We build wire bonders and need a plug-in servo amplifier card for the table axes, one card to a motor, so that a dead axis can be cured by a swap from the front. We'll take about 600 a year.

It goes into a 3U subrack to IEC 60297-3, in a slot 11 steps of 5.08 mm wide. The guides take a board 160 x 100 x 1.6 mm, want 2.5 mm of each edge free, and stop 10 mm short of the panel's back. Seen from the front, the board's left face lies 22.65 mm from the panel's left edge. The backplane has a 48-contact DIN 41612 type F socket, with six contacts for each motor lead and six for the 48 V DC supply. Plugging in or pulling out can take 90 N. The door leaves 20 mm in front of the panel.

The motor (2 ohm, 2 mH) takes 6 A rms continuously and 12 A for up to 2 s, either way, in proportion to a ±10 V command within 5%. Cutting off peak winding current mustn't lift the supply above 60 V. Encoder cables run beside the motor leads, so keep ripple there under 10 V peak to peak.

Room air at 10 to 40 °C rises through the rack at 1.5 m/s. No metal that a technician can touch may pass 65 °C. Racks ship with their cards in, so keep each under 600 g.

On overcurrent or overheating the card must stop itself and show it at the front. We need to probe its signals while it runs, and no fastener may come loose in the hand.

You assemble electronics and do light metalwork: only stock punches for sheet metal, and one person at the bench.

# The design

**What the motor and the rack ask for**

Six amps through 2 ohm needs 12 V, and 12 A needs 24 V, so a 48 V supply leaves room to change the current quickly. At 12 A the winding holds ½ × 0.002 × 12² = 0.144 J, which returns to the supply when the drive is cut. Each motor lead has six contacts, so a peak puts 12 / 6 = 2 A on each.

Mechanically, the hard case is the 90 N at the connector. It must travel from a hand at the front, through the panel, into the board and out to the plug.

**A linear stage would cook the rack**

A linear output stage is quiet and simple, but at 6 A it must drop the other 36 V, or 216 W. No card in this slot sheds that in 40 °C air. I use a switched bridge of four TO-247 transistors at about 1.2 W each, 4.8 W in all.

Switching puts 48 V pulses on the leads, which breaks the ripple limit, so each lead gets a 68 µH choke and a 2.2 µF film capacitor. They resonate at 1/(2π√(68 µH × 2.2 µF)) = 13 kHz. With a carrier near 41 kHz, the 61 V peak-to-peak fundamental falls to 61 / ((41/13)² − 1), about 7 V.

Two 5 milliohm shunts measure the current. At 6 A each loses 0.18 W. Four 100 µF, 80 V capacitors take back the winding's energy: √(48² + 2 × 0.144 / 0.0004) = 55 V.

**Tall parts on the right, low parts on the left**

The board's position leaves 22.65 mm on its left and 31.3 mm on its right, up to the panel's edges. A choke stands 30.5 mm high, so it fits only on the right. The heat sink goes there too, and its fin tips reach the same 30.5 mm. On the left, the tallest film capacitor stands 13.5 mm.

The chokes stand next to the plug, with the bridge just in front of them, which keeps the motor current's path short. The supply capacitors sit below the sink, where the air is still cool.

**Getting 4.8 W into the air**

Bolting the transistors to the panel would save a part. But both panel faces together are 0.014 m², and at 10 W/m²K they would run 34 K above the air, at 74 °C under the technician's fingers.

A separate sink has upright fins in the rising air. Fourteen fins, 20 mm high and 64 mm long, give 0.036 m² of side area, so the rise is 4.8 / (10 × 0.036) = 13 K. A short sink just covering the transistors would have six fins and rise about 31 K, to 71 °C. The full 118 mm length leaves a margin, because the heat enters near one end. Aluminium 6063 extrudes well and gives about 0.2 kg; the same 75 cm³ in copper would weigh 0.67 kg, over the limit for the whole card.

The transistors lie flat, moulded face on the board and metal back on a 0.5 mm ceramic-filled silicone pad, which insulates them. One M3 screw through the board clamps each to the sink, with a conical spring washer that keeps the force as board and pad settle. All four screws are near one end, so a fifth, through a soldered brass spacer, carries the front. The spacer is 5.5 mm long, equal to transistor plus pad. A thermistor sits in the sink's base, 18.8 mm from the nearest transistor screw, for the overheating trip.

**From the hand to the plug**

The panel is 2.5 mm aluminium 5052 sheet. It has a window for the test pins, whose tips end 0.3 mm behind its face, and holes for three lamps, one of them red for faults. On the plug's line a handle would cover part of that window, so it stands 11.6 mm to the right and projects 14 mm.

Two holders join panel and board. Milling 1,200 small blocks a year, with holes along two axes, would mean repeated set-ups. A moulding in glass-filled nylon does it in one shot, and a shape alike on both sides serves above and below. A key in a panel window keeps each holder square, so one screw into the panel is enough.

With the hand at the handle's middle, the lower holder carries 90 × (44.45 + 9) / 88.9 = 54 N. The handle stands 15.4 mm out from the board's right face, so this force also pries: 54 × 15.4 / 3.4 = 245 N on the board screw's insert. Over the insert's side, π × 3.5 × 4 = 44 mm², that is 5.6 MPa.

Four captive collar screws hold the panel to the rack. They float 1.5 mm sideways to find their threads, and draw back flush with the panel's back.

**Making 600 with stock punches**

The board is six-layer FR4 with 2 oz copper for the motor current. The panel is punched; the sleeve slots and holder screw holes are milled, because they leave webs of 1.2 and 1.8 mm. The sink is sawn from a finned profile, then its seat is skimmed, drilled and tapped in one set-up. The pad is die-cut. Plug, handle, spacer, captive screws, inserts and all electronic parts are bought.

**Soldering before the room is gone**

1. Reflow the small parts, then the supply capacitors and spacer.
2. Screw the transistors flat in a jig and solder them while the iron still has room on the left face.
3. Solder the leaded parts on the left, then plug, chokes, lamps and thermistor on the right.
4. Stick the pad to the sink, set the sink on and drive five screws.
5. Screw the holders, with their inserts, to the board.
6. Fit captive screws and handle to the panel, screw it to the holders, and add the labels.

One person can do steps 4 to 6 with hand tools, a soldering iron to set the inserts and a small press for the sleeves.

**Check against the request**

- Slot: met. The panel is 55.58 x 128.4 mm, and sink and chokes end 0.8 mm inside its edge.
- Board 160 x 100 x 1.6 mm: met.
- Free guide edges: met by the plug, 3 mm from each edge, and by the other large soldered parts. The holders reach 9.5 mm behind the panel, beyond the guides' end. **Missed by the labels**: the oblong ones come within 0.45 mm of the lower edge and the round one within 1.3 mm. They add 0.1 mm there and should be trimmed.
- Contacts: met, 2 A at peak on each motor pin and, with three each way, at most 12 / 3 = 4 A on each supply pin, rated 6 A.
- 90 N: the panel bends at 90 × 59.8 × 41.8 / (101.5 × 44) = 50 MPa and yields near 190; the inserts' grip is to be tested, and the plug's fixing is open.
- Door: met, 14 mm of 20.
- 6 A, 12 A and 5% accuracy: not shown; current control and gate drivers must be added to the model, then tested.
- Supply under 60 V: met by calculation, 55 V from 48 V, or 57 V with capacitors 20% low.
- Ripple under 10 V: about 7 V, to be tested at 12 A, where the chokes must keep 49 µH.
- Metal under 65 °C: the sink reaches about 53 °C; sink and chokes are to be tested, once the chokes' losses are worked out.
- Mass: met, 520 g of 600.
- Stopping on a fault: sensors, logic and lamp are there; the trip comparators must be added to the model, then tested.
- Probing from the front: met by four pins in the window.
- No loose fasteners: met by captive rack screws, serrated washers and nylon thread patches.
- 600 a year with stock punches for the sheet metal and one person: the processes suit, but 600 / 50 = 12 cards a week is to be proved by timing a first batch.

Some points stay open. The card absorbs the winding's energy but not the moving table's; the rack's supply needs about 2200 µF an axis, or a shunt regulator. Please say which it has, and the table's mass and speed. The supply capacitors stand 6 mm into the air path of the fins above them, and the heat enters near one end of the sink, so the hottest spot needs measuring. The plug's two fixing holes stay empty, so its 48 soldered pins take the 90 N, about 1.9 N each. Screws must be added there, and fitted before soldering. The lamp holes leave webs of only 1.9 mm for the punch, so they must be milled too.

design.py (build123d, millimetres) builds the pieces and their assembly, and ends with product, the parts list, where each made piece names the folder of its shop programs. Its other words: bodies: what moves as one, the first standing still; joins: how the copies of a body hold; joints: a tree, each at 0 in the pose drawn; stops: copies that meet at the end of a range; order: each copy with the way it comes from, and how far; show: about six seconds of the product at work; stands: false if it is held, hung or bolted down; mounted: what a wall, door or bench holds; hosted: borne by the machine named in part_of; part_of: the larger machine; yearly: how many are made in a year; spec: the ratings, loads, sizes and flows of such a product.

FILE: design.py
"""Plug-in PWM servo amplifier for a wire bonder axis: 3U x 11 HP, 48 V, 6 A continuous and 12 A peak."""
from build123d import *

# Board, IEC 60297-3 3U: x from the rear edge, y from the lower edge, z from the far face
BOARD_L, BOARD_H, BOARD_T = 160, 100, 1.6
FIXING_PITCH, FIXING_X = 88.9, BOARD_L - 3.57
FIXING_YS = [(BOARD_H + side * FIXING_PITCH) / 2 for side in (1, -1)]
M25_CLEAR, M3_CLEAR, M3_HEAD_HOLE = 2.7, 3.2, 3.4
TAIL = BOARD_T + 1  # leads stand 1 out of the board

# Backplane plug, IEC 60603-2 (DIN 41612) type F male, rows z, b, d
HP = 5.08
PLUG_L, PLUG_H, PLUG_BACK, PLUG_HOLE, PLUG_HOLE_X = 94, 14.8, 4.3, 2.85, 2.76
SHROUD_L, SHROUD_X, SHROUD_BACK, ROW_B, ROW_PITCH = 87.5, -10, -0.3, 3.85, 3.81  # row b: the mating line, above the board's far face
MOUTH_L, MOUTH_H, MOUTH_DEPTH, MOUTH_STEP, LEAD_IN = 85.2, 12.7, 8.7, (1, 3), 0.5  # takes the socket's nose of 85 x 12.4
ROW_XS = [5.3 + row * HP / 2 for row in range(3)]
PIN_YS = [(pin - 7.25) * HP for pin in range(16)]

# Front panel, IEC 60297-3 3U x 11 HP: x across from the board's near face, y up from mid height
PANEL_W, PANEL_H, PANEL_T, PANEL_X, PANEL_LEFT = 11 * HP - 0.3, 128.4, 2.5, BOARD_L + 2.5, -22.65
RACK_SCREWS = [(PANEL_LEFT + 7.45 + step * HP, side * 122.5 / 2) for side in (1, -1) for step in (0, 8)]
SLOT_L, SLOT_W, SLEEVE_LIP = 6.1, 3.5, 0.7
SCREW_THREAD, SCREW_NECK, SCREW_TRAVEL, SCREW_IN, FLOAT_X, FLOAT_Y = 4, 1.8, 5.3, 3, 1.5, 0.2  # float: each way
WINDOW_AT, WINDOW_W, WINDOW_H = (-4, -17.5), 10, 38
LAMP_HOLE, LAMP_AXIS = 3.2, 3

# Board holder: x from the panel's back, y from the board's fixing hole
HOLDER_W, LUG_L, LUG_H, BLOCK_L, BLOCK_TOP, HOLDER_SCREW_Y = 8, 9.5, 7.6, 6, 11.3, 6.3
KEY_FROM, KEY_TO, KEY_PLAY, INSERT_D, DRAFT = 9.6, 15.1, 0.15, 3.5, 0.5
POCKET_Y, POCKET_W, POCKET_H, POCKET_DEPTH = 0.6, 4, 4.6, 2.6
HOLDER_X = BOARD_T + HOLDER_W / 2
HOLDER_SCREWS = [(HOLDER_X, side * (FIXING_PITCH / 2 + HOLDER_SCREW_Y)) for side in (1, -1)]
KEY_WINDOWS = [(HOLDER_X, side * (FIXING_PITCH + KEY_FROM + KEY_TO) / 2) for side in (1, -1)]
KEY_WINDOW = (HOLDER_W + 2 * KEY_PLAY, KEY_TO - KEY_FROM + 2 * KEY_PLAY)

# Handle, clear of the window and the lamps
HANDLE_X, HANDLE_Y, HANDLE_L, HANDLE_PITCH, HANDLE_THREAD, HANDLE_DRILL = 17, -9, 36, 24, 7, 9
HANDLE_SIDE = [(3.5, 0, 0.5), (3.5, 11, 2), (7.5, 11, 1.4), (7.5, 14, 1.4)]  # x, y, corner radius
HANDLE_PROFILE = HANDLE_SIDE + [(-x, y, r) for x, y, r in reversed(HANDLE_SIDE)]
HANDLE_HOLES = [side * HANDLE_PITCH / 2 for side in (1, -1)]
HANDLE_SCREWS = [(HANDLE_X, HANDLE_Y + y) for y in HANDLE_HOLES]

# Bridge: four TO-247 transistors, each clamped to the sink by a screw through the board
BRIDGE_X, BRIDGE_Y, BRIDGE_W, BRIDGE_H = 58.9, 49.5, 17.8, 43.4
FET_SCREWS = [(BRIDGE_X + i * BRIDGE_W / 2, BRIDGE_Y + j * BRIDGE_H / 2) for j in (1, -1) for i in (-1, 1)]
SPACER_AT = (147.1, 32.6)
SINK_SCREWS = FET_SCREWS + [SPACER_AT]
FET_W, FET_L, FET_T, FET_TOP, FET_REACH, FET_PITCH = 15.9, 20.8, 5, 6.15, 19, 5.45
PAD_W, PAD_H, PAD_T, PAD_R = 37, 59, 0.5, 2
SPACER_D, SPACER_L, SPACER_HOLE = 6, FET_T + PAD_T, 4.4
WASHER_D, WASHER_T, SPRING_WASHER_D, SPRING_WASHER_T = 6, 0.5, 5.5, 0.45

# Heat sink: x from its first fin, y from its seat, z from the board's mid height
SINK_L, SINK_BASE, SINK_H, FINS, FIN_ROOT, FIN_TIP = 64, 5, 25, 14, 2.4, 1.6
FIN_PITCH = BRIDGE_W / 2  # the screws come out between the fins
SINK_X, SINK_W = BRIDGE_X - 2.5 * FIN_PITCH, (FINS - 1) * FIN_PITCH
SINK_HOLES = [(x - SINK_X, y - BOARD_H / 2) for x, y in SINK_SCREWS]
PROBE_AT, PROBE_D, PROBE_HOLE = (BRIDGE_X + 3 * FIN_PITCH, 34), 3, 3.5  # the thermistor, in compound in the sink's base
SINK_PROBE = (PROBE_AT[0] - SINK_X, PROBE_AT[1] - BOARD_H / 2)
FIN = [(FIN_ROOT / 2, SINK_BASE, 2), (FIN_TIP / 2, SINK_H, 0.7), (-FIN_TIP / 2, SINK_H, 0.7), (-FIN_ROOT / 2, SINK_BASE, 2)]
SINK_PROFILE = [(-FIN_ROOT / 2, 0, 0.5), (SINK_W + FIN_ROOT / 2, 0, 0.5),
                *[(k * FIN_PITCH + x, y, r) for k in reversed(range(FINS)) for x, y, r in FIN][1:-1]]

# Soldered parts and labels
SHUNT_D, SHUNT_L, SHUNT_PITCH = 8.4, 24.5, 28
CAN_D, CAN_L, CAN_PITCH = 7, 18, 29
FILM, FILM_PITCH, SMALL_FILM, SMALL_FILM_PITCH, FILM_LIFT = (18, 7, 12), 15, (13, 5, 8), 10, 1.5
CHOKE_D, CHOKE_W, CHOKE_PITCH = 30, 17, 28
BULK_D, BULK_H, BULK_BASE, BULK_PITCH = 10, 16.5, 10.3, 11.5
TEST_PIN_D, TEST_PIN_H, TEST_PIN_L = 1.3, 6.5, 7  # stout enough for a finger or a probe
LOGIC_W, LOGIC_H, COIL_W, COIL_H = 11.5, 4.4, 12, 5
LAMP_X, LAMP_YS = 157.7, [62.2 + k * HP for k in range(3)]
LAMP_HOLES = [(BOARD_T + LAMP_AXIS, y - BOARD_H / 2) for y in LAMP_YS]
LABEL_W, LABEL_H, LABEL_T, LABEL_Y, LABEL_XS, ROUND_LABEL_X = 50.8, 12.7, 0.1, 6.8, (42.5, 126.7), 89.9


def near(x, y, turn=0, lift=0):
    return Location((x, y, BOARD_T + lift), (0, 0, turn))


def far(x, y, turn=0, lift=0):
    return Location((x, y, -lift), (0, 0, turn)) * Rot(180, 0, 0)


def pair(pitch):
    return [(-pitch / 2, 0), (pitch / 2, 0)]


PLACES = {
    "Plug": [far(0, BOARD_H / 2)],
    "Transistor": [far(x, y, 0 if y > BRIDGE_Y else 180) for x, y in FET_SCREWS],
    "Choke": [far(22, 74.8, 90), far(22, 30.3, -90)],
    "Bulk capacitor": [far(44 + k * BULK_PITCH, 10.3, 90) for k in range(4)],  # in the cool air below the sink
    "Thermistor": [far(*PROBE_AT, 90)],
    "Green lamp": [far(LAMP_X, y) for y in LAMP_YS[1:]],
    "Red lamp": [far(LAMP_X, LAMP_YS[0])],
    "Shunt": [near(50.8, 82.4), near(51.8, 91.4)],
    "Axial capacitor": [near(30.7, 71.2, -90), near(40, 40.5, -90), near(32.3, 32.7, -90), near(78.8, 45.1, -90)],
    "Laid film capacitor": [near(77.3, 93)],
    "Film capacitor": [near(99.5, 91.4)],
    "Small film capacitor": [near(BRIDGE_X, BRIDGE_Y, 90)],
    "Logic chip": [near(95.7, 49, 180)],
    "Supply coil": [near(127, 74.5, 90)],
    "Test pin": [near(LAMP_X, 33.2 + k * HP) for k in range(4)],
}
LEADS = {  # hole, and where the leads go through the board
    "Plug": (1, [(x, y) for y in PIN_YS for x in ROW_XS]),
    "Transistor": (1.6, [(k * FET_PITCH, FET_REACH) for k in (-1, 0, 1)]),
    "Choke": (1.7, pair(CHOKE_PITCH)),
    "Thermistor": (0.7, pair(2)),
    "Green lamp": (0.8, [(0, -HP / 4), (0, HP / 4)]),
    "Red lamp": (0.8, [(0, -HP / 4), (0, HP / 4)]),
    "Shunt": (1.3, pair(SHUNT_PITCH)),
    "Axial capacitor": (1, pair(CAN_PITCH)),
    "Laid film capacitor": (1, pair(FILM_PITCH)),
    "Film capacitor": (1, pair(FILM_PITCH)),
    "Small film capacitor": (1, pair(SMALL_FILM_PITCH)),
    "Test pin": (1.5, [(0, 0)]),
}
FIXING_HOLES = [*[(PLUG_HOLE_X, y, PLUG_HOLE) for y in FIXING_YS], *[(FIXING_X, y, M25_CLEAR) for y in FIXING_YS],
                *[(x, y, M3_CLEAR) for x, y in FET_SCREWS], (*SPACER_AT, SPACER_HOLE)]
ON_FLOOR = (Align.CENTER, Align.CENTER, Align.MIN)


def spot(place, x, y):
    """Where a point of a placed part lies on the board."""
    return tuple((place * Pos(x, y)).position)[:2]


def profile(corners):
    """A section from corners (x, y, radius)."""
    with BuildSketch() as section:
        Polygon(*[corner[:2] for corner in corners], align=None)
        for x, y, radius in corners:
            fillet(section.vertices().sort_by_distance((x, y, 0))[0], radius)
    return section.sketch


def lead(d, *points):
    """A round wire, bent at its inner points."""
    with BuildPart() as wire:
        with BuildLine() as path:
            FilletPolyline(*points, radius=d)
        with BuildSketch(Plane(path.line @ 0, z_dir=path.line % 0)):
            Circle(d / 2)
        sweep()
    return wire.part


def make_board():
    with BuildPart() as board:
        with BuildSketch():
            Rectangle(BOARD_L, BOARD_H, align=Align.MIN)
            for x, y, d in FIXING_HOLES:
                with Locations((x, y)):
                    Circle(d / 2, mode=Mode.SUBTRACT)
            for name, (d, leads) in LEADS.items():
                with Locations([spot(place, *at) for place in PLACES[name] for at in leads]):
                    Circle(d / 2, mode=Mode.SUBTRACT)
        extrude(amount=BOARD_T)
    return board.part


def make_panel():
    with BuildPart() as panel:
        with BuildSketch():
            with Locations((PANEL_LEFT + PANEL_W / 2, 0)):
                Rectangle(PANEL_W, PANEL_H)
            with Locations(WINDOW_AT):
                Rectangle(WINDOW_W, WINDOW_H, mode=Mode.SUBTRACT)
            with Locations(KEY_WINDOWS):
                Rectangle(*KEY_WINDOW, mode=Mode.SUBTRACT)
            with Locations(RACK_SCREWS):
                SlotOverall(SLOT_L, SLOT_W, mode=Mode.SUBTRACT)
        extrude(amount=PANEL_T)
        for d, places in ((M25_CLEAR, HOLDER_SCREWS), (M3_HEAD_HOLE, HANDLE_SCREWS), (LAMP_HOLE, LAMP_HOLES)):
            with Locations(places):
                Hole(d / 2)
    return panel.part


def holder_pocket():
    with BuildSketch(Plane.YZ) as pocket, Locations((POCKET_Y, 0)):
        RectangleRounded(POCKET_H, POCKET_W, 0.8)
    return pocket.sketch


def make_holder():
    """Alike on both sides, so that one moulding serves above and below. Its key lies flush in the panel, clear of the rack's rail."""
    with BuildPart() as holder:
        with BuildSketch() as side:
            Polygon((0, -LUG_H / 2), (0, KEY_FROM), (PANEL_T, KEY_FROM), (PANEL_T, KEY_TO), (0, KEY_TO), (0, BLOCK_TOP),
                    (-BLOCK_L, BLOCK_TOP), (-BLOCK_L, LUG_H / 2), (-LUG_L, LUG_H / 2), (-LUG_L, -LUG_H / 2), align=None)
            fillet(side.vertices().filter_by_position(Axis.X, -LUG_L, -BLOCK_L), 0.8)
        extrude(amount=HOLDER_W / 2, both=True, taper=DRAFT)
        with Locations((FIXING_X - PANEL_X, 0), Location((0, HOLDER_SCREW_Y, 0), (0, 90, 0))):
            Hole(INSERT_D / 2)
        extrude(holder_pocket(), amount=-POCKET_DEPTH, mode=Mode.SUBTRACT)
    return holder.part


def make_handle():
    with BuildPart() as handle:
        extrude(profile(HANDLE_PROFILE), amount=HANDLE_L / 2, both=True)
        with Locations(Plane.XZ), Locations([(0, y) for y in HANDLE_HOLES]):
            Hole(3 / 2, HANDLE_THREAD)  # M3
            Hole(2.5 / 2, HANDLE_DRILL)
    return handle.part


def make_heat_sink():
    with BuildPart() as sink:
        extrude(profile(SINK_PROFILE), amount=SINK_L / 2, both=True)
        with Locations(Plane.XZ), Locations(SINK_HOLES):
            Hole(3 / 2, SINK_BASE + 2)  # M3
        with Locations(Plane.XZ), Locations(SINK_PROBE):
            Hole(PROBE_HOLE / 2, SINK_BASE + 2)
    return sink.part


def make_pad():
    with BuildPart() as pad:
        with BuildSketch():
            RectangleRounded(PAD_W, PAD_H, PAD_R)
            with GridLocations(BRIDGE_W, BRIDGE_H, 2, 2):
                Circle(M3_CLEAR / 2, mode=Mode.SUBTRACT)
        extrude(amount=PAD_T)
    return pad.part


def make_spacer():
    """Its spigot is soldered into the board"""
    with BuildPart() as spacer:
        Cylinder(SPACER_D / 2, SPACER_L, align=ON_FLOOR)
        with Locations((0, 0, -1.4)):
            Cylinder(SPACER_HOLE / 2 - 0.1, 1.4, align=ON_FLOOR)
        Hole(M3_HEAD_HOLE / 2)
    return spacer.part


def make_plug():
    """Its shroud hangs past the board's edge, centred on row b."""
    under = ROW_B - PLUG_H / 2
    with BuildPart() as plug:
        with BuildSketch(Plane.XY.offset(under)):
            Polygon((PLUG_BACK, 0), (PLUG_BACK, PLUG_L / 2), (-1, PLUG_L / 2), (-4.6, SHROUD_L / 2), (SHROUD_X, SHROUD_L / 2), (SHROUD_X, 0), align=None)
            mirror(about=Plane.XZ)
            with Locations((SHROUD_X + 1.5, 0)):
                RectangleRounded(3, SHROUD_L + 1, 0.5)  # lip
        extrude(amount=PLUG_H)
        with Locations((SHROUD_BACK, 0)):
            Box(2 * PLUG_BACK, PLUG_L, PLUG_H, align=(Align.MIN, Align.CENTER, Align.MAX), mode=Mode.SUBTRACT)  # seat on the board
        with Locations([(PLUG_HOLE_X, side * FIXING_PITCH / 2) for side in (1, -1)]):
            Box(6, 6, PLUG_H, align=ON_FLOOR, mode=Mode.SUBTRACT)
            Box(6, PLUG_L - FIXING_PITCH, 6, align=ON_FLOOR)  # ears
            Hole(PLUG_HOLE / 2)
        with Locations((SHROUD_BACK, 0, under)), GridLocations(0, HP / 2, 1, 36):
            Box(4, 1.1, 0.7, align=ON_FLOOR, mode=Mode.SUBTRACT)  # notches along the board's edge
        mouth = Plane.YZ.offset(SHROUD_X).shift_origin((SHROUD_X, 0, ROW_B))
        with BuildSketch(mouth):
            Rectangle(MOUTH_L, MOUTH_H)
            with Locations([(side * (MOUTH_L - MOUTH_STEP[0]) / 2, (MOUTH_H - MOUTH_STEP[1]) / 2) for side in (1, -1)]):
                Rectangle(*MOUTH_STEP, mode=Mode.SUBTRACT)  # polarising steps, at row d
        extrude(amount=MOUTH_DEPTH, mode=Mode.SUBTRACT)
        chamfer(plug.faces().sort_by(Axis.X)[0].inner_wires()[0].edges(), LEAD_IN)
        for row, x in enumerate(ROW_XS):
            with Locations([(0, y) for y in PIN_YS]):
                with Locations((SHROUD_X + MOUTH_DEPTH - 3, 0, ROW_B + (row - 1) * ROW_PITCH)):
                    Box(7, 1, 0.6)  # contact
                with Locations(((x + PLUG_BACK) / 2, 0, 2 + row * ROW_PITCH)):
                    Box(x - PLUG_BACK + 0.6, 0.6, 0.6)
                with Locations((x, 0, -TAIL)):
                    Box(0.6, 0.6, 2 + row * ROW_PITCH + TAIL, align=ON_FLOOR)
    return plug.part


def make_transistor():
    """TO-247, moulded face on the board and metal back on the pad"""
    with BuildPart() as fet:
        with Locations((0, FET_L / 2 - FET_TOP)):
            Box(FET_W, FET_L, FET_T, align=ON_FLOOR)
        Hole(3.6 / 2)
        for x, y in LEADS["Transistor"][1]:
            add(lead(1.2, (x, FET_L - FET_TOP - 1, 2.3), (x, y, 2.3), (x, y, -TAIL)))
    return fet.part


def make_choke():
    """Wound toroid, standing on a foot"""
    with BuildPart() as choke:
        with Locations((0, 0, CHOKE_D / 2 + 0.5)):
            Cylinder(CHOKE_D / 2, CHOKE_W, rotation=(90, 0, 0))
            Cylinder(4.5, CHOKE_W, rotation=(90, 0, 0), mode=Mode.SUBTRACT)
        fillet(choke.edges().filter_by(GeomType.CIRCLE), 4)
        Box(16, CHOKE_W, 2, align=ON_FLOOR)
        for x, _ in LEADS["Choke"][1]:
            add(lead(1.4, (0.7 * x, 0, 6), (x, 0, 6), (x, 0, -TAIL)))
    return choke.part


def make_bulk_capacitor():
    with BuildPart() as can:
        Cylinder(BULK_D / 2, BULK_H, align=ON_FLOOR)
        fillet(can.edges().sort_by(Axis.Z)[-1], 0.6)
        Box(BULK_BASE, BULK_BASE, 2, align=ON_FLOOR)
    return can.part


def make_thermistor():
    with BuildPart() as probe:
        with Locations((0, 0, SPACER_L)):
            Cylinder(PROBE_D / 2, SINK_BASE, align=ON_FLOOR)
        fillet(probe.edges().sort_by(Axis.Z)[-1], 1.2)
        with Locations([(x, y, -TAIL) for x, y in LEADS["Thermistor"][1]]):
            Cylinder(0.2, TAIL + SPACER_L + 1, align=ON_FLOOR)
    return probe.part


def make_lamp():
    """3 mm LED, its leads bent to face the panel"""
    with BuildPart() as lamp:
        with BuildSketch(Plane.YZ.offset(2.8)), Locations((0, LAMP_AXIS)):
            Circle(1.5)
        extrude(amount=5.2)
        fillet(lamp.edges().sort_by(Axis.X)[-1], 1.4)
        with Locations((3.3, 0, LAMP_AXIS)):
            Cylinder(1.9, 1, rotation=(0, 90, 0))
        for _, y in LEADS["Red lamp"][1]:
            add(lead(0.5, (3.3, y, LAMP_AXIS), (0, y, LAMP_AXIS), (0, y, -TAIL)))
    return lamp.part


def make_axial(d, length, pitch, wire, crimp=False):
    with BuildPart() as axial:
        with Locations((0, 0, d / 2)):
            Cylinder(d / 2, length, rotation=(0, 90, 0))
        fillet(axial.edges().filter_by(GeomType.CIRCLE), 0.7)
        if crimp:
            with Locations((2.2 - length / 2, 0, d / 2)):
                Torus(d / 2 + 0.4, 0.8, rotation=(0, 90, 0), mode=Mode.SUBTRACT)
        add(lead(wire, (-pitch / 2, 0, -TAIL), (-pitch / 2, 0, d / 2), (pitch / 2, 0, d / 2), (pitch / 2, 0, -TAIL)))
    return axial.part


def make_film_capacitor(size, pitch, laid=False):
    length, thick, high = size
    with BuildPart() as film:
        with Locations(Location((0, -FILM_LIFT, thick / 2), (90, 0, 0)) if laid else (0, 0, FILM_LIFT)):
            Box(length, thick, high, align=ON_FLOOR)
        fillet(film.edges(), 0.36 * thick)
        for x, _ in pair(pitch):
            if laid:
                add(lead(0.8, (x, -high / 2, thick / 2), (x, 0, thick / 2), (x, 0, -TAIL)))
            else:
                with Locations((x, 0, -TAIL)):
                    Cylinder(0.4, TAIL + high / 2, align=ON_FLOOR)
    return film.part


def make_logic_chip():
    """PLCC-28"""
    with BuildPart() as chip:
        with Locations((0, 0, 0.5)):
            Box(LOGIC_W, LOGIC_W, LOGIC_H - 0.5, align=ON_FLOOR)
        chamfer(chip.edges().group_by(Axis.Z)[-1], 0.6)
        with PolarLocations(LOGIC_W / 2, 4), GridLocations(0, HP / 4, 1, 7):
            Box(1, 0.6, 3, align=ON_FLOOR)
    return chip.part


def make_supply_coil():
    with BuildPart() as coil:
        with BuildSketch():
            RectangleRounded(COIL_W, COIL_W, 1)
        extrude(amount=COIL_H - 1)
        Cylinder(COIL_W / 2 - 0.7, COIL_H, align=ON_FLOOR)
    return coil.part


def make_label(d=None):
    with BuildPart() as label:
        with BuildSketch():
            Circle(d / 2) if d else RectangleRounded(LABEL_W, LABEL_H, 1.2)
        extrude(amount=LABEL_T)
    return label.part


def make_sleeve():
    """From the panel's back: the whole thread draws back into it. It grips by its knurled ends, drawn as an oversize"""
    with BuildPart() as sleeve:
        with BuildSketch():
            SlotOverall(SLOT_L + 0.06, SLOT_W)
        extrude(amount=PANEL_T)
        with BuildSketch(Plane.XY.offset(PANEL_T)):
            SlotOverall(SLOT_L + 2, SLOT_W + 2)
        extrude(amount=SCREW_THREAD + SLEEVE_LIP - PANEL_T)
        for d, depth in ((2.5, SCREW_THREAD), (SCREW_NECK, SCREW_THREAD + SLEEVE_LIP)):
            with BuildSketch():
                SlotOverall(d + 2 * FLOAT_X, d + 2 * FLOAT_Y)
            extrude(amount=depth, mode=Mode.SUBTRACT)
    return sleeve.part


def make_collar_screw():
    """M2.5 for the rack's rail: from the panel's back, drawn back against its sleeve's lip."""
    head = SCREW_THREAD + SLEEVE_LIP + SCREW_TRAVEL
    with BuildPart() as screw:
        Cylinder(2.5 / 2, SCREW_THREAD, align=ON_FLOOR)
        chamfer(screw.edges().sort_by(Axis.Z)[0], 0.3)
        Cylinder(SCREW_NECK / 2, head, align=ON_FLOOR)
        with Locations((0, 0, head)):
            Cylinder(2.5, 2, align=ON_FLOOR)
            with Locations((0, 0, 2)):
                Box(6, 0.7, 2, mode=Mode.SUBTRACT)
    return screw.part


def make_screw(d, length):
    """ISO 7380 button head."""
    head_d, head_h, key = {2.5: (4.7, 1.4, 1.5), 3: (5.7, 1.65, 2)}[d]
    with BuildPart() as screw:
        with BuildSketch(Plane.XZ):
            with BuildLine():
                Polyline((0.2 * head_d, head_h), (0, head_h), (0, -length), (0.38 * d, -length), (d / 2, 0.12 * d - length),
                         (d / 2, 0), (head_d / 2, 0), (head_d / 2, 0.15 * head_h))
                RadiusArc((0.2 * head_d, head_h), (head_d / 2, 0.15 * head_h), 0.6 * head_d)
            make_face()
        revolve()
        with BuildSketch(Plane.XY.offset(head_h)):
            RegularPolygon(key / 2, 6, major_radius=False)
        extrude(amount=-0.65 * head_h, mode=Mode.SUBTRACT)
    return screw.part


def make_washer(d, thickness):
    """The conical one keeps the clamp as board and pad settle, and is drawn pressed flat"""
    with BuildPart() as washer:
        Cylinder(d / 2, thickness, align=ON_FLOOR)
        Hole(M3_CLEAR / 2)
    return washer.part


def make_insert():
    with BuildPart() as insert:
        Cylinder(INSERT_D / 2, 4, align=(Align.CENTER, Align.CENTER, Align.MAX))
        Hole(2.5 / 2)
    return insert.part


CARD = Location((0, BOARD_T, (PANEL_H - BOARD_H) / 2), (90, 0, 0))
PANEL = Plane((PANEL_X, 0, PANEL_H / 2), x_dir=(0, 1, 0), z_dir=(1, 0, 0)).location


def fitted(name, part):
    return [CARD * place * part for place in PLACES[name]]


if __name__ == "__main__":
    holder, insert, label, sleeve, collar_screw = make_holder(), make_insert(), make_label(), make_sleeve(), make_collar_screw()
    sink_screw, board_screw, holder_screw, handle_screw = make_screw(3, 14), make_screw(2.5, 6), make_screw(2.5, 8), make_screw(3, 8)
    assembly = Compound(children=[
        CARD * make_board(),  # Board-1
        PANEL * make_panel(),  # Panel-1
        *[CARD * Location((PANEL_X, y, -HOLDER_W / 2), (turn, 0, 0)) * holder for y, turn in zip(FIXING_YS, (0, 180))],  # Holder
        Location((PANEL_X + PANEL_T, HANDLE_X, PANEL_H / 2 + HANDLE_Y), (0, 0, -90)) * make_handle(),  # Handle-1
        Location((SINK_X, BOARD_T + SPACER_L, PANEL_H / 2)) * make_heat_sink(),  # Heat sink-1
        CARD * far(BRIDGE_X, BRIDGE_Y, lift=FET_T) * make_pad(),  # Thermal pad-1
        CARD * far(*SPACER_AT) * make_spacer(),  # Spacer-1
        *fitted("Plug", make_plug()),  # Plug
        *fitted("Transistor", make_transistor()),  # Transistor
        *fitted("Choke", make_choke()),  # Choke
        *fitted("Bulk capacitor", make_bulk_capacitor()),  # Bulk capacitor
        *fitted("Thermistor", make_thermistor()),  # Thermistor
        *fitted("Green lamp", make_lamp()),  # Green lamp
        *fitted("Red lamp", make_lamp()),  # Red lamp
        *fitted("Shunt", make_axial(SHUNT_D, SHUNT_L, SHUNT_PITCH, 1)),  # Shunt
        *fitted("Axial capacitor", make_axial(CAN_D, CAN_L, CAN_PITCH, 0.8, crimp=True)),  # Axial capacitor
        *fitted("Laid film capacitor", make_film_capacitor(FILM, FILM_PITCH, laid=True)),  # Laid film capacitor
        *fitted("Film capacitor", make_film_capacitor(FILM, FILM_PITCH)),  # Film capacitor
        *fitted("Small film capacitor", make_film_capacitor(SMALL_FILM, SMALL_FILM_PITCH)),  # Small film capacitor
        *fitted("Logic chip", make_logic_chip()),  # Logic chip
        *fitted("Supply coil", make_supply_coil()),  # Supply coil
        *fitted("Test pin", lead(TEST_PIN_D, (0, 0, -TAIL), (0, 0, TEST_PIN_H), (TEST_PIN_L, 0, TEST_PIN_H))),  # Test pin
        *[CARD * near(x, LABEL_Y) * label for x in LABEL_XS],  # Label
        CARD * near(ROUND_LABEL_X, LABEL_Y) * make_label(11),  # Round label-1
        CARD * PLACES["Logic chip"][0] * Pos(0, 0, LOGIC_H) * make_label(6.4),  # Dot label-1
        *[CARD * near(*at) * make_washer(WASHER_D, WASHER_T) for at in SINK_SCREWS],  # Washer
        *[CARD * near(*at, lift=WASHER_T) * make_washer(SPRING_WASHER_D, SPRING_WASHER_T) for at in SINK_SCREWS],  # Spring washer
        *[CARD * near(*at, lift=WASHER_T + SPRING_WASHER_T) * sink_screw for at in SINK_SCREWS],  # Sink screw
        *[CARD * near(FIXING_X, y) * board_screw for y in FIXING_YS],  # Board screw
        *[CARD * Pos(FIXING_X, y) * insert for y in FIXING_YS],  # Insert
        *[PANEL * Pos(*at) * insert for at in HOLDER_SCREWS],  # Insert
        *[PANEL * Pos(*at, PANEL_T) * holder_screw for at in HOLDER_SCREWS],  # Holder screw
        *[PANEL * Location((*at, 0), (180, 0, 0)) * handle_screw for at in HANDLE_SCREWS],  # Handle screw
        *[PANEL * Pos(*at) * sleeve for at in RACK_SCREWS],  # Sleeve
        *[PANEL * Pos(*at, -SCREW_IN) * collar_screw for at in RACK_SCREWS],  # Collar screw
    ])


def copies(name, count=None):
    return [f"{name}-{k + 1}" for k in range(count or len(PLACES[name]))]


def put(names, way, travel=40):
    return {"put": names, "from": way, "travel": travel}


NEAR, FAR, FRONT, REAR = [0, -1, 0], [0, 1, 0], [1, 0, 0], [-1, 0, 0]
UNDONE, TIGHT = -360 * SCREW_IN / 0.45, 360 * (SCREW_TRAVEL - SCREW_IN) / 0.45
CAPTIVE = "captive collar screw M2.5x10, floating in an oval knurled press-in sleeve"

product = {
    "name": "Wire bonder axis amplifier",
    "yearly": 600,
    "part_of": "wire bonder",
    "pieces": {
        "Board": {"folder": "board", "material": "FR4", "finish": "#1f7040 plastic"},
        "Panel": {"folder": "panel", "material": "aluminium 5052-H32", "finish": "aluminium"},
        "Holder": {"folder": "holder", "material": "PA6-GF30 V0", "finish": "black plastic"},
        "Heat sink": {"folder": "heat_sink", "material": "aluminium 6063-T6", "finish": "black anodised aluminium"},
        "Thermal pad": {"folder": "pad", "material": "silicone", "finish": "grey rubber"},  # ceramic-filled, 3 W/mK, tacky on the sink's side
        "Handle": {"bought": "front panel pull handle, 36 long, 2 x M3", "material": "aluminium 6063-T6", "finish": "black anodised aluminium", "grams": 12,
                   "threads": [{"male": False, "d": 3, "pitch": 0.5, "from": [0, 0, z], "to": [0, HANDLE_THREAD, z]} for z in HANDLE_HOLES]},
        "Spacer": {"bought": "solder-in spacer 6 x 5.5, plain bore 3.4", "material": "brass C360", "finish": "tin", "grams": 0.9},
        "Plug": {"bought": "DIN 41612 type F male connector, 48 pins, right angle, 6 A a pin", "finish": "#e6dfc4 plastic", "material": "PBT-GF30 V0", "grams": 25},
        "Transistor": {"bought": "MOSFET TO-247 IRFP4668 200 V, 1.2 W loss", "finish": "black plastic", "grams": 6},
        "Choke": {"bought": "toroid choke 68 uH 16 A, high-flux powder core", "finish": "copper", "grams": 50},
        "Bulk capacitor": {"bought": "hybrid polymer capacitor 100 uF 80 V, 3.5 A ripple, surface mount", "finish": "aluminium", "grams": 3},
        "Thermistor": {"bought": "NTC thermistor 100k B3950, epoxy probe 3 x 5 on nickel leads", "finish": "black plastic", "grams": 0.1},
        "Green lamp": {"bought": "green LED 3 mm, right angle", "finish": "green plastic", "grams": 0.2},
        "Red lamp": {"bought": "red LED 3 mm, right angle", "finish": "red plastic", "grams": 0.2},
        "Shunt": {"bought": "current sense resistor 5 milliohm, axial", "finish": "#3a3a3e plastic", "grams": 4},
        "Axial capacitor": {"bought": "electrolytic capacitor 10 uF 100 V, axial", "finish": "aluminium", "grams": 1.5},
        "Laid film capacitor": {"bought": "dipped film capacitor 2.2 uF 100 V, formed leads", "finish": "#d9664a plastic", "grams": 2},
        "Film capacitor": {"bought": "dipped film capacitor 2.2 uF 100 V", "finish": "#d9664a plastic", "grams": 2},
        "Small film capacitor": {"bought": "dipped film capacitor 100 nF 250 V", "finish": "#cf5a2c plastic", "grams": 0.8},
        "Logic chip": {"bought": "zero-standby programmable logic chip ATF22V10CQZ, PLCC-28", "finish": "#4a4644 plastic", "grams": 1.2},
        "Supply coil": {"bought": "shielded inductor 100 uH 1.3 A, 12 x 12", "finish": "#55535f plastic", "grams": 3},
        "Test pin": {"bought": "right-angle test terminal pin 1.3", "finish": "tin", "material": "phosphor bronze", "grams": 0.2},
        "Label": {"bought": "adhesive polyester label 50.8 x 12.7", "finish": "white plastic", "material": "polyester film", "grams": 0.1},
        "Round label": {"bought": "adhesive polyester label, 11 round", "finish": "white plastic", "material": "polyester film", "grams": 0.02},
        "Dot label": {"bought": "adhesive polyester label, 6.4 round", "finish": "#6fd08a plastic", "material": "polyester film", "grams": 0.01},
        "Washer": {"bought": "plain washer M3, small series, 3.2 x 6 x 0.5", "finish": "stainless steel", "material": "stainless steel 304", "grams": 0.08},
        "Spring washer": {"bought": "serrated conical spring washer M3, 3.2 x 5.5 x 0.45", "finish": "zinc steel", "material": "spring steel", "grams": 0.06},
        "Sink screw": {"bought": "ISO7380 M3x14", "finish": "stainless steel"},
        # These three kinds have a nylon locking patch on the thread
        "Board screw": {"bought": "ISO7380 M2.5x6", "finish": "stainless steel"},
        "Holder screw": {"bought": "ISO7380 M2.5x8", "finish": "stainless steel"},
        "Handle screw": {"bought": "ISO7380 M3x8", "finish": "stainless steel"},
        "Insert": {"bought": "INSERT M2.5x4"},
        "Sleeve": {"bought": CAPTIVE, "finish": "nickel", "material": "brass C360", "grams": 0.3},
        "Collar screw": {"bought": CAPTIVE, "finish": "nickel", "material": "cold-heading steel C10C", "grams": 0.5},
    },
    "bodies": {"card": ["Board-1"], **{f"screw {k}": [f"Collar screw-{k}"] for k in range(1, 5)}},
    "joins": [
        *[[copy, "Board-1", "solder"] for name in PLACES for copy in copies(name)],
        *[[copy, "Board-1", "glue"] for copy in (*copies("Choke"), *copies("Label", 2), "Round label-1")],
        ["Spacer-1", "Board-1", "solder"],
        ["Dot label-1", "Logic chip-1", "glue"],
        *[[f"Insert-{k + 1}", f"Holder-{k % 2 + 1}", "press"] for k in range(4)],  # knurled, and set in hot
        *[[copy, "Panel-1", "press"] for copy in copies("Sleeve", 4)],
    ],
    "joints": [{"name": f"fasten {k}", "type": "screw", "on": "card", "moves": f"screw {k}", "at": list((PANEL * Pos(*at)).position), "axis": REAR,
                "pitch": 0.45, "range": [UNDONE, TIGHT], "hosted": True} for k, at in enumerate(RACK_SCREWS, 1)],
    "stops": [{"joint": f"fasten {k}", "at": at, "between": [f"Collar screw-{k}", f"Sleeve-{k}"]} for k in range(1, 5) for at in (UNDONE, TIGHT)],
    "order": [
        {"put": ["Board-1"]},
        put(["Logic chip-1", "Supply coil-1"], NEAR),
        put([*copies("Bulk capacitor"), "Spacer-1"], FAR),
        put(copies("Transistor"), FAR),  # screwed flat to the board in a jig and soldered now, while the iron has room
        put([*copies("Shunt"), *copies("Axial capacitor"), "Laid film capacitor-1", "Film capacitor-1", "Small film capacitor-1", *copies("Test pin")], NEAR),
        put(["Plug-1", *copies("Choke"), *copies("Green lamp"), "Red lamp-1", "Thermistor-1"], FAR),
        {"group": "sink", "steps": [{"put": ["Heat sink-1"]}, put(["Thermal pad-1"], NEAR, 10)]},
        put(["@sink"], FAR),
        put(copies("Washer", 5), NEAR),
        put(copies("Spring washer", 5), NEAR),
        put(copies("Sink screw", 5), NEAR),
        *[{"group": f"holder {k}", "steps": [{"put": [f"Holder-{k}"]}, put([f"Insert-{k}"], NEAR, 10), put([f"Insert-{k + 2}"], FRONT, 10)]} for k in (1, 2)],
        put(["@holder 1"], FAR),
        put(["@holder 2"], FAR),
        put(copies("Board screw", 2), NEAR),
        {"group": "front", "steps": [{"put": ["Panel-1"]}, *[put([f"Sleeve-{k}", f"Collar screw-{k}"], FRONT, 15) for k in range(1, 5)],
                                     put(["Handle-1"], FRONT, 15), put(copies("Handle screw", 2), REAR, 15)]},
        put(["@front"], FRONT),
        put(copies("Holder screw", 2), FRONT),
        put([*copies("Label", 2), "Round label-1", "Dot label-1"], NEAR),
    ],
    "show": [*[{"move": {f"fasten {k}": to for k in range(1, 5)}, "seconds": 1.5} for to in (UNDONE, TIGHT)],
             {"light": True, "seconds": 3}],
    "stands": False,
    "mounted": ["Panel-1"],  # the rack's guides and socket hold the board as well
    # The card takes back its winding's energy; the rack's supply needs 2200 uF an axis, or a shunt regulator, for the moving mass
    "spec": {
        "size": [189, PANEL_W, PANEL_H], "grams": 520, "volts": 48, "watts": 290, "range_c": [10, 40],  # 48 V at 6 A; the motor gets 40 V at most
        "mates": [["Plug-1", "DIN 41612 type F male"], ["Panel-1", "IEC 60297-3 panel 3U 11HP"], ["Board-1", "IEC 60297-3 card guides 3U"]],
        "loads": [{"on": "Handle-1", "newtons": 90, "way": FRONT}, {"on": "Plug-1", "newtons": 90, "way": FRONT}],
    },
}
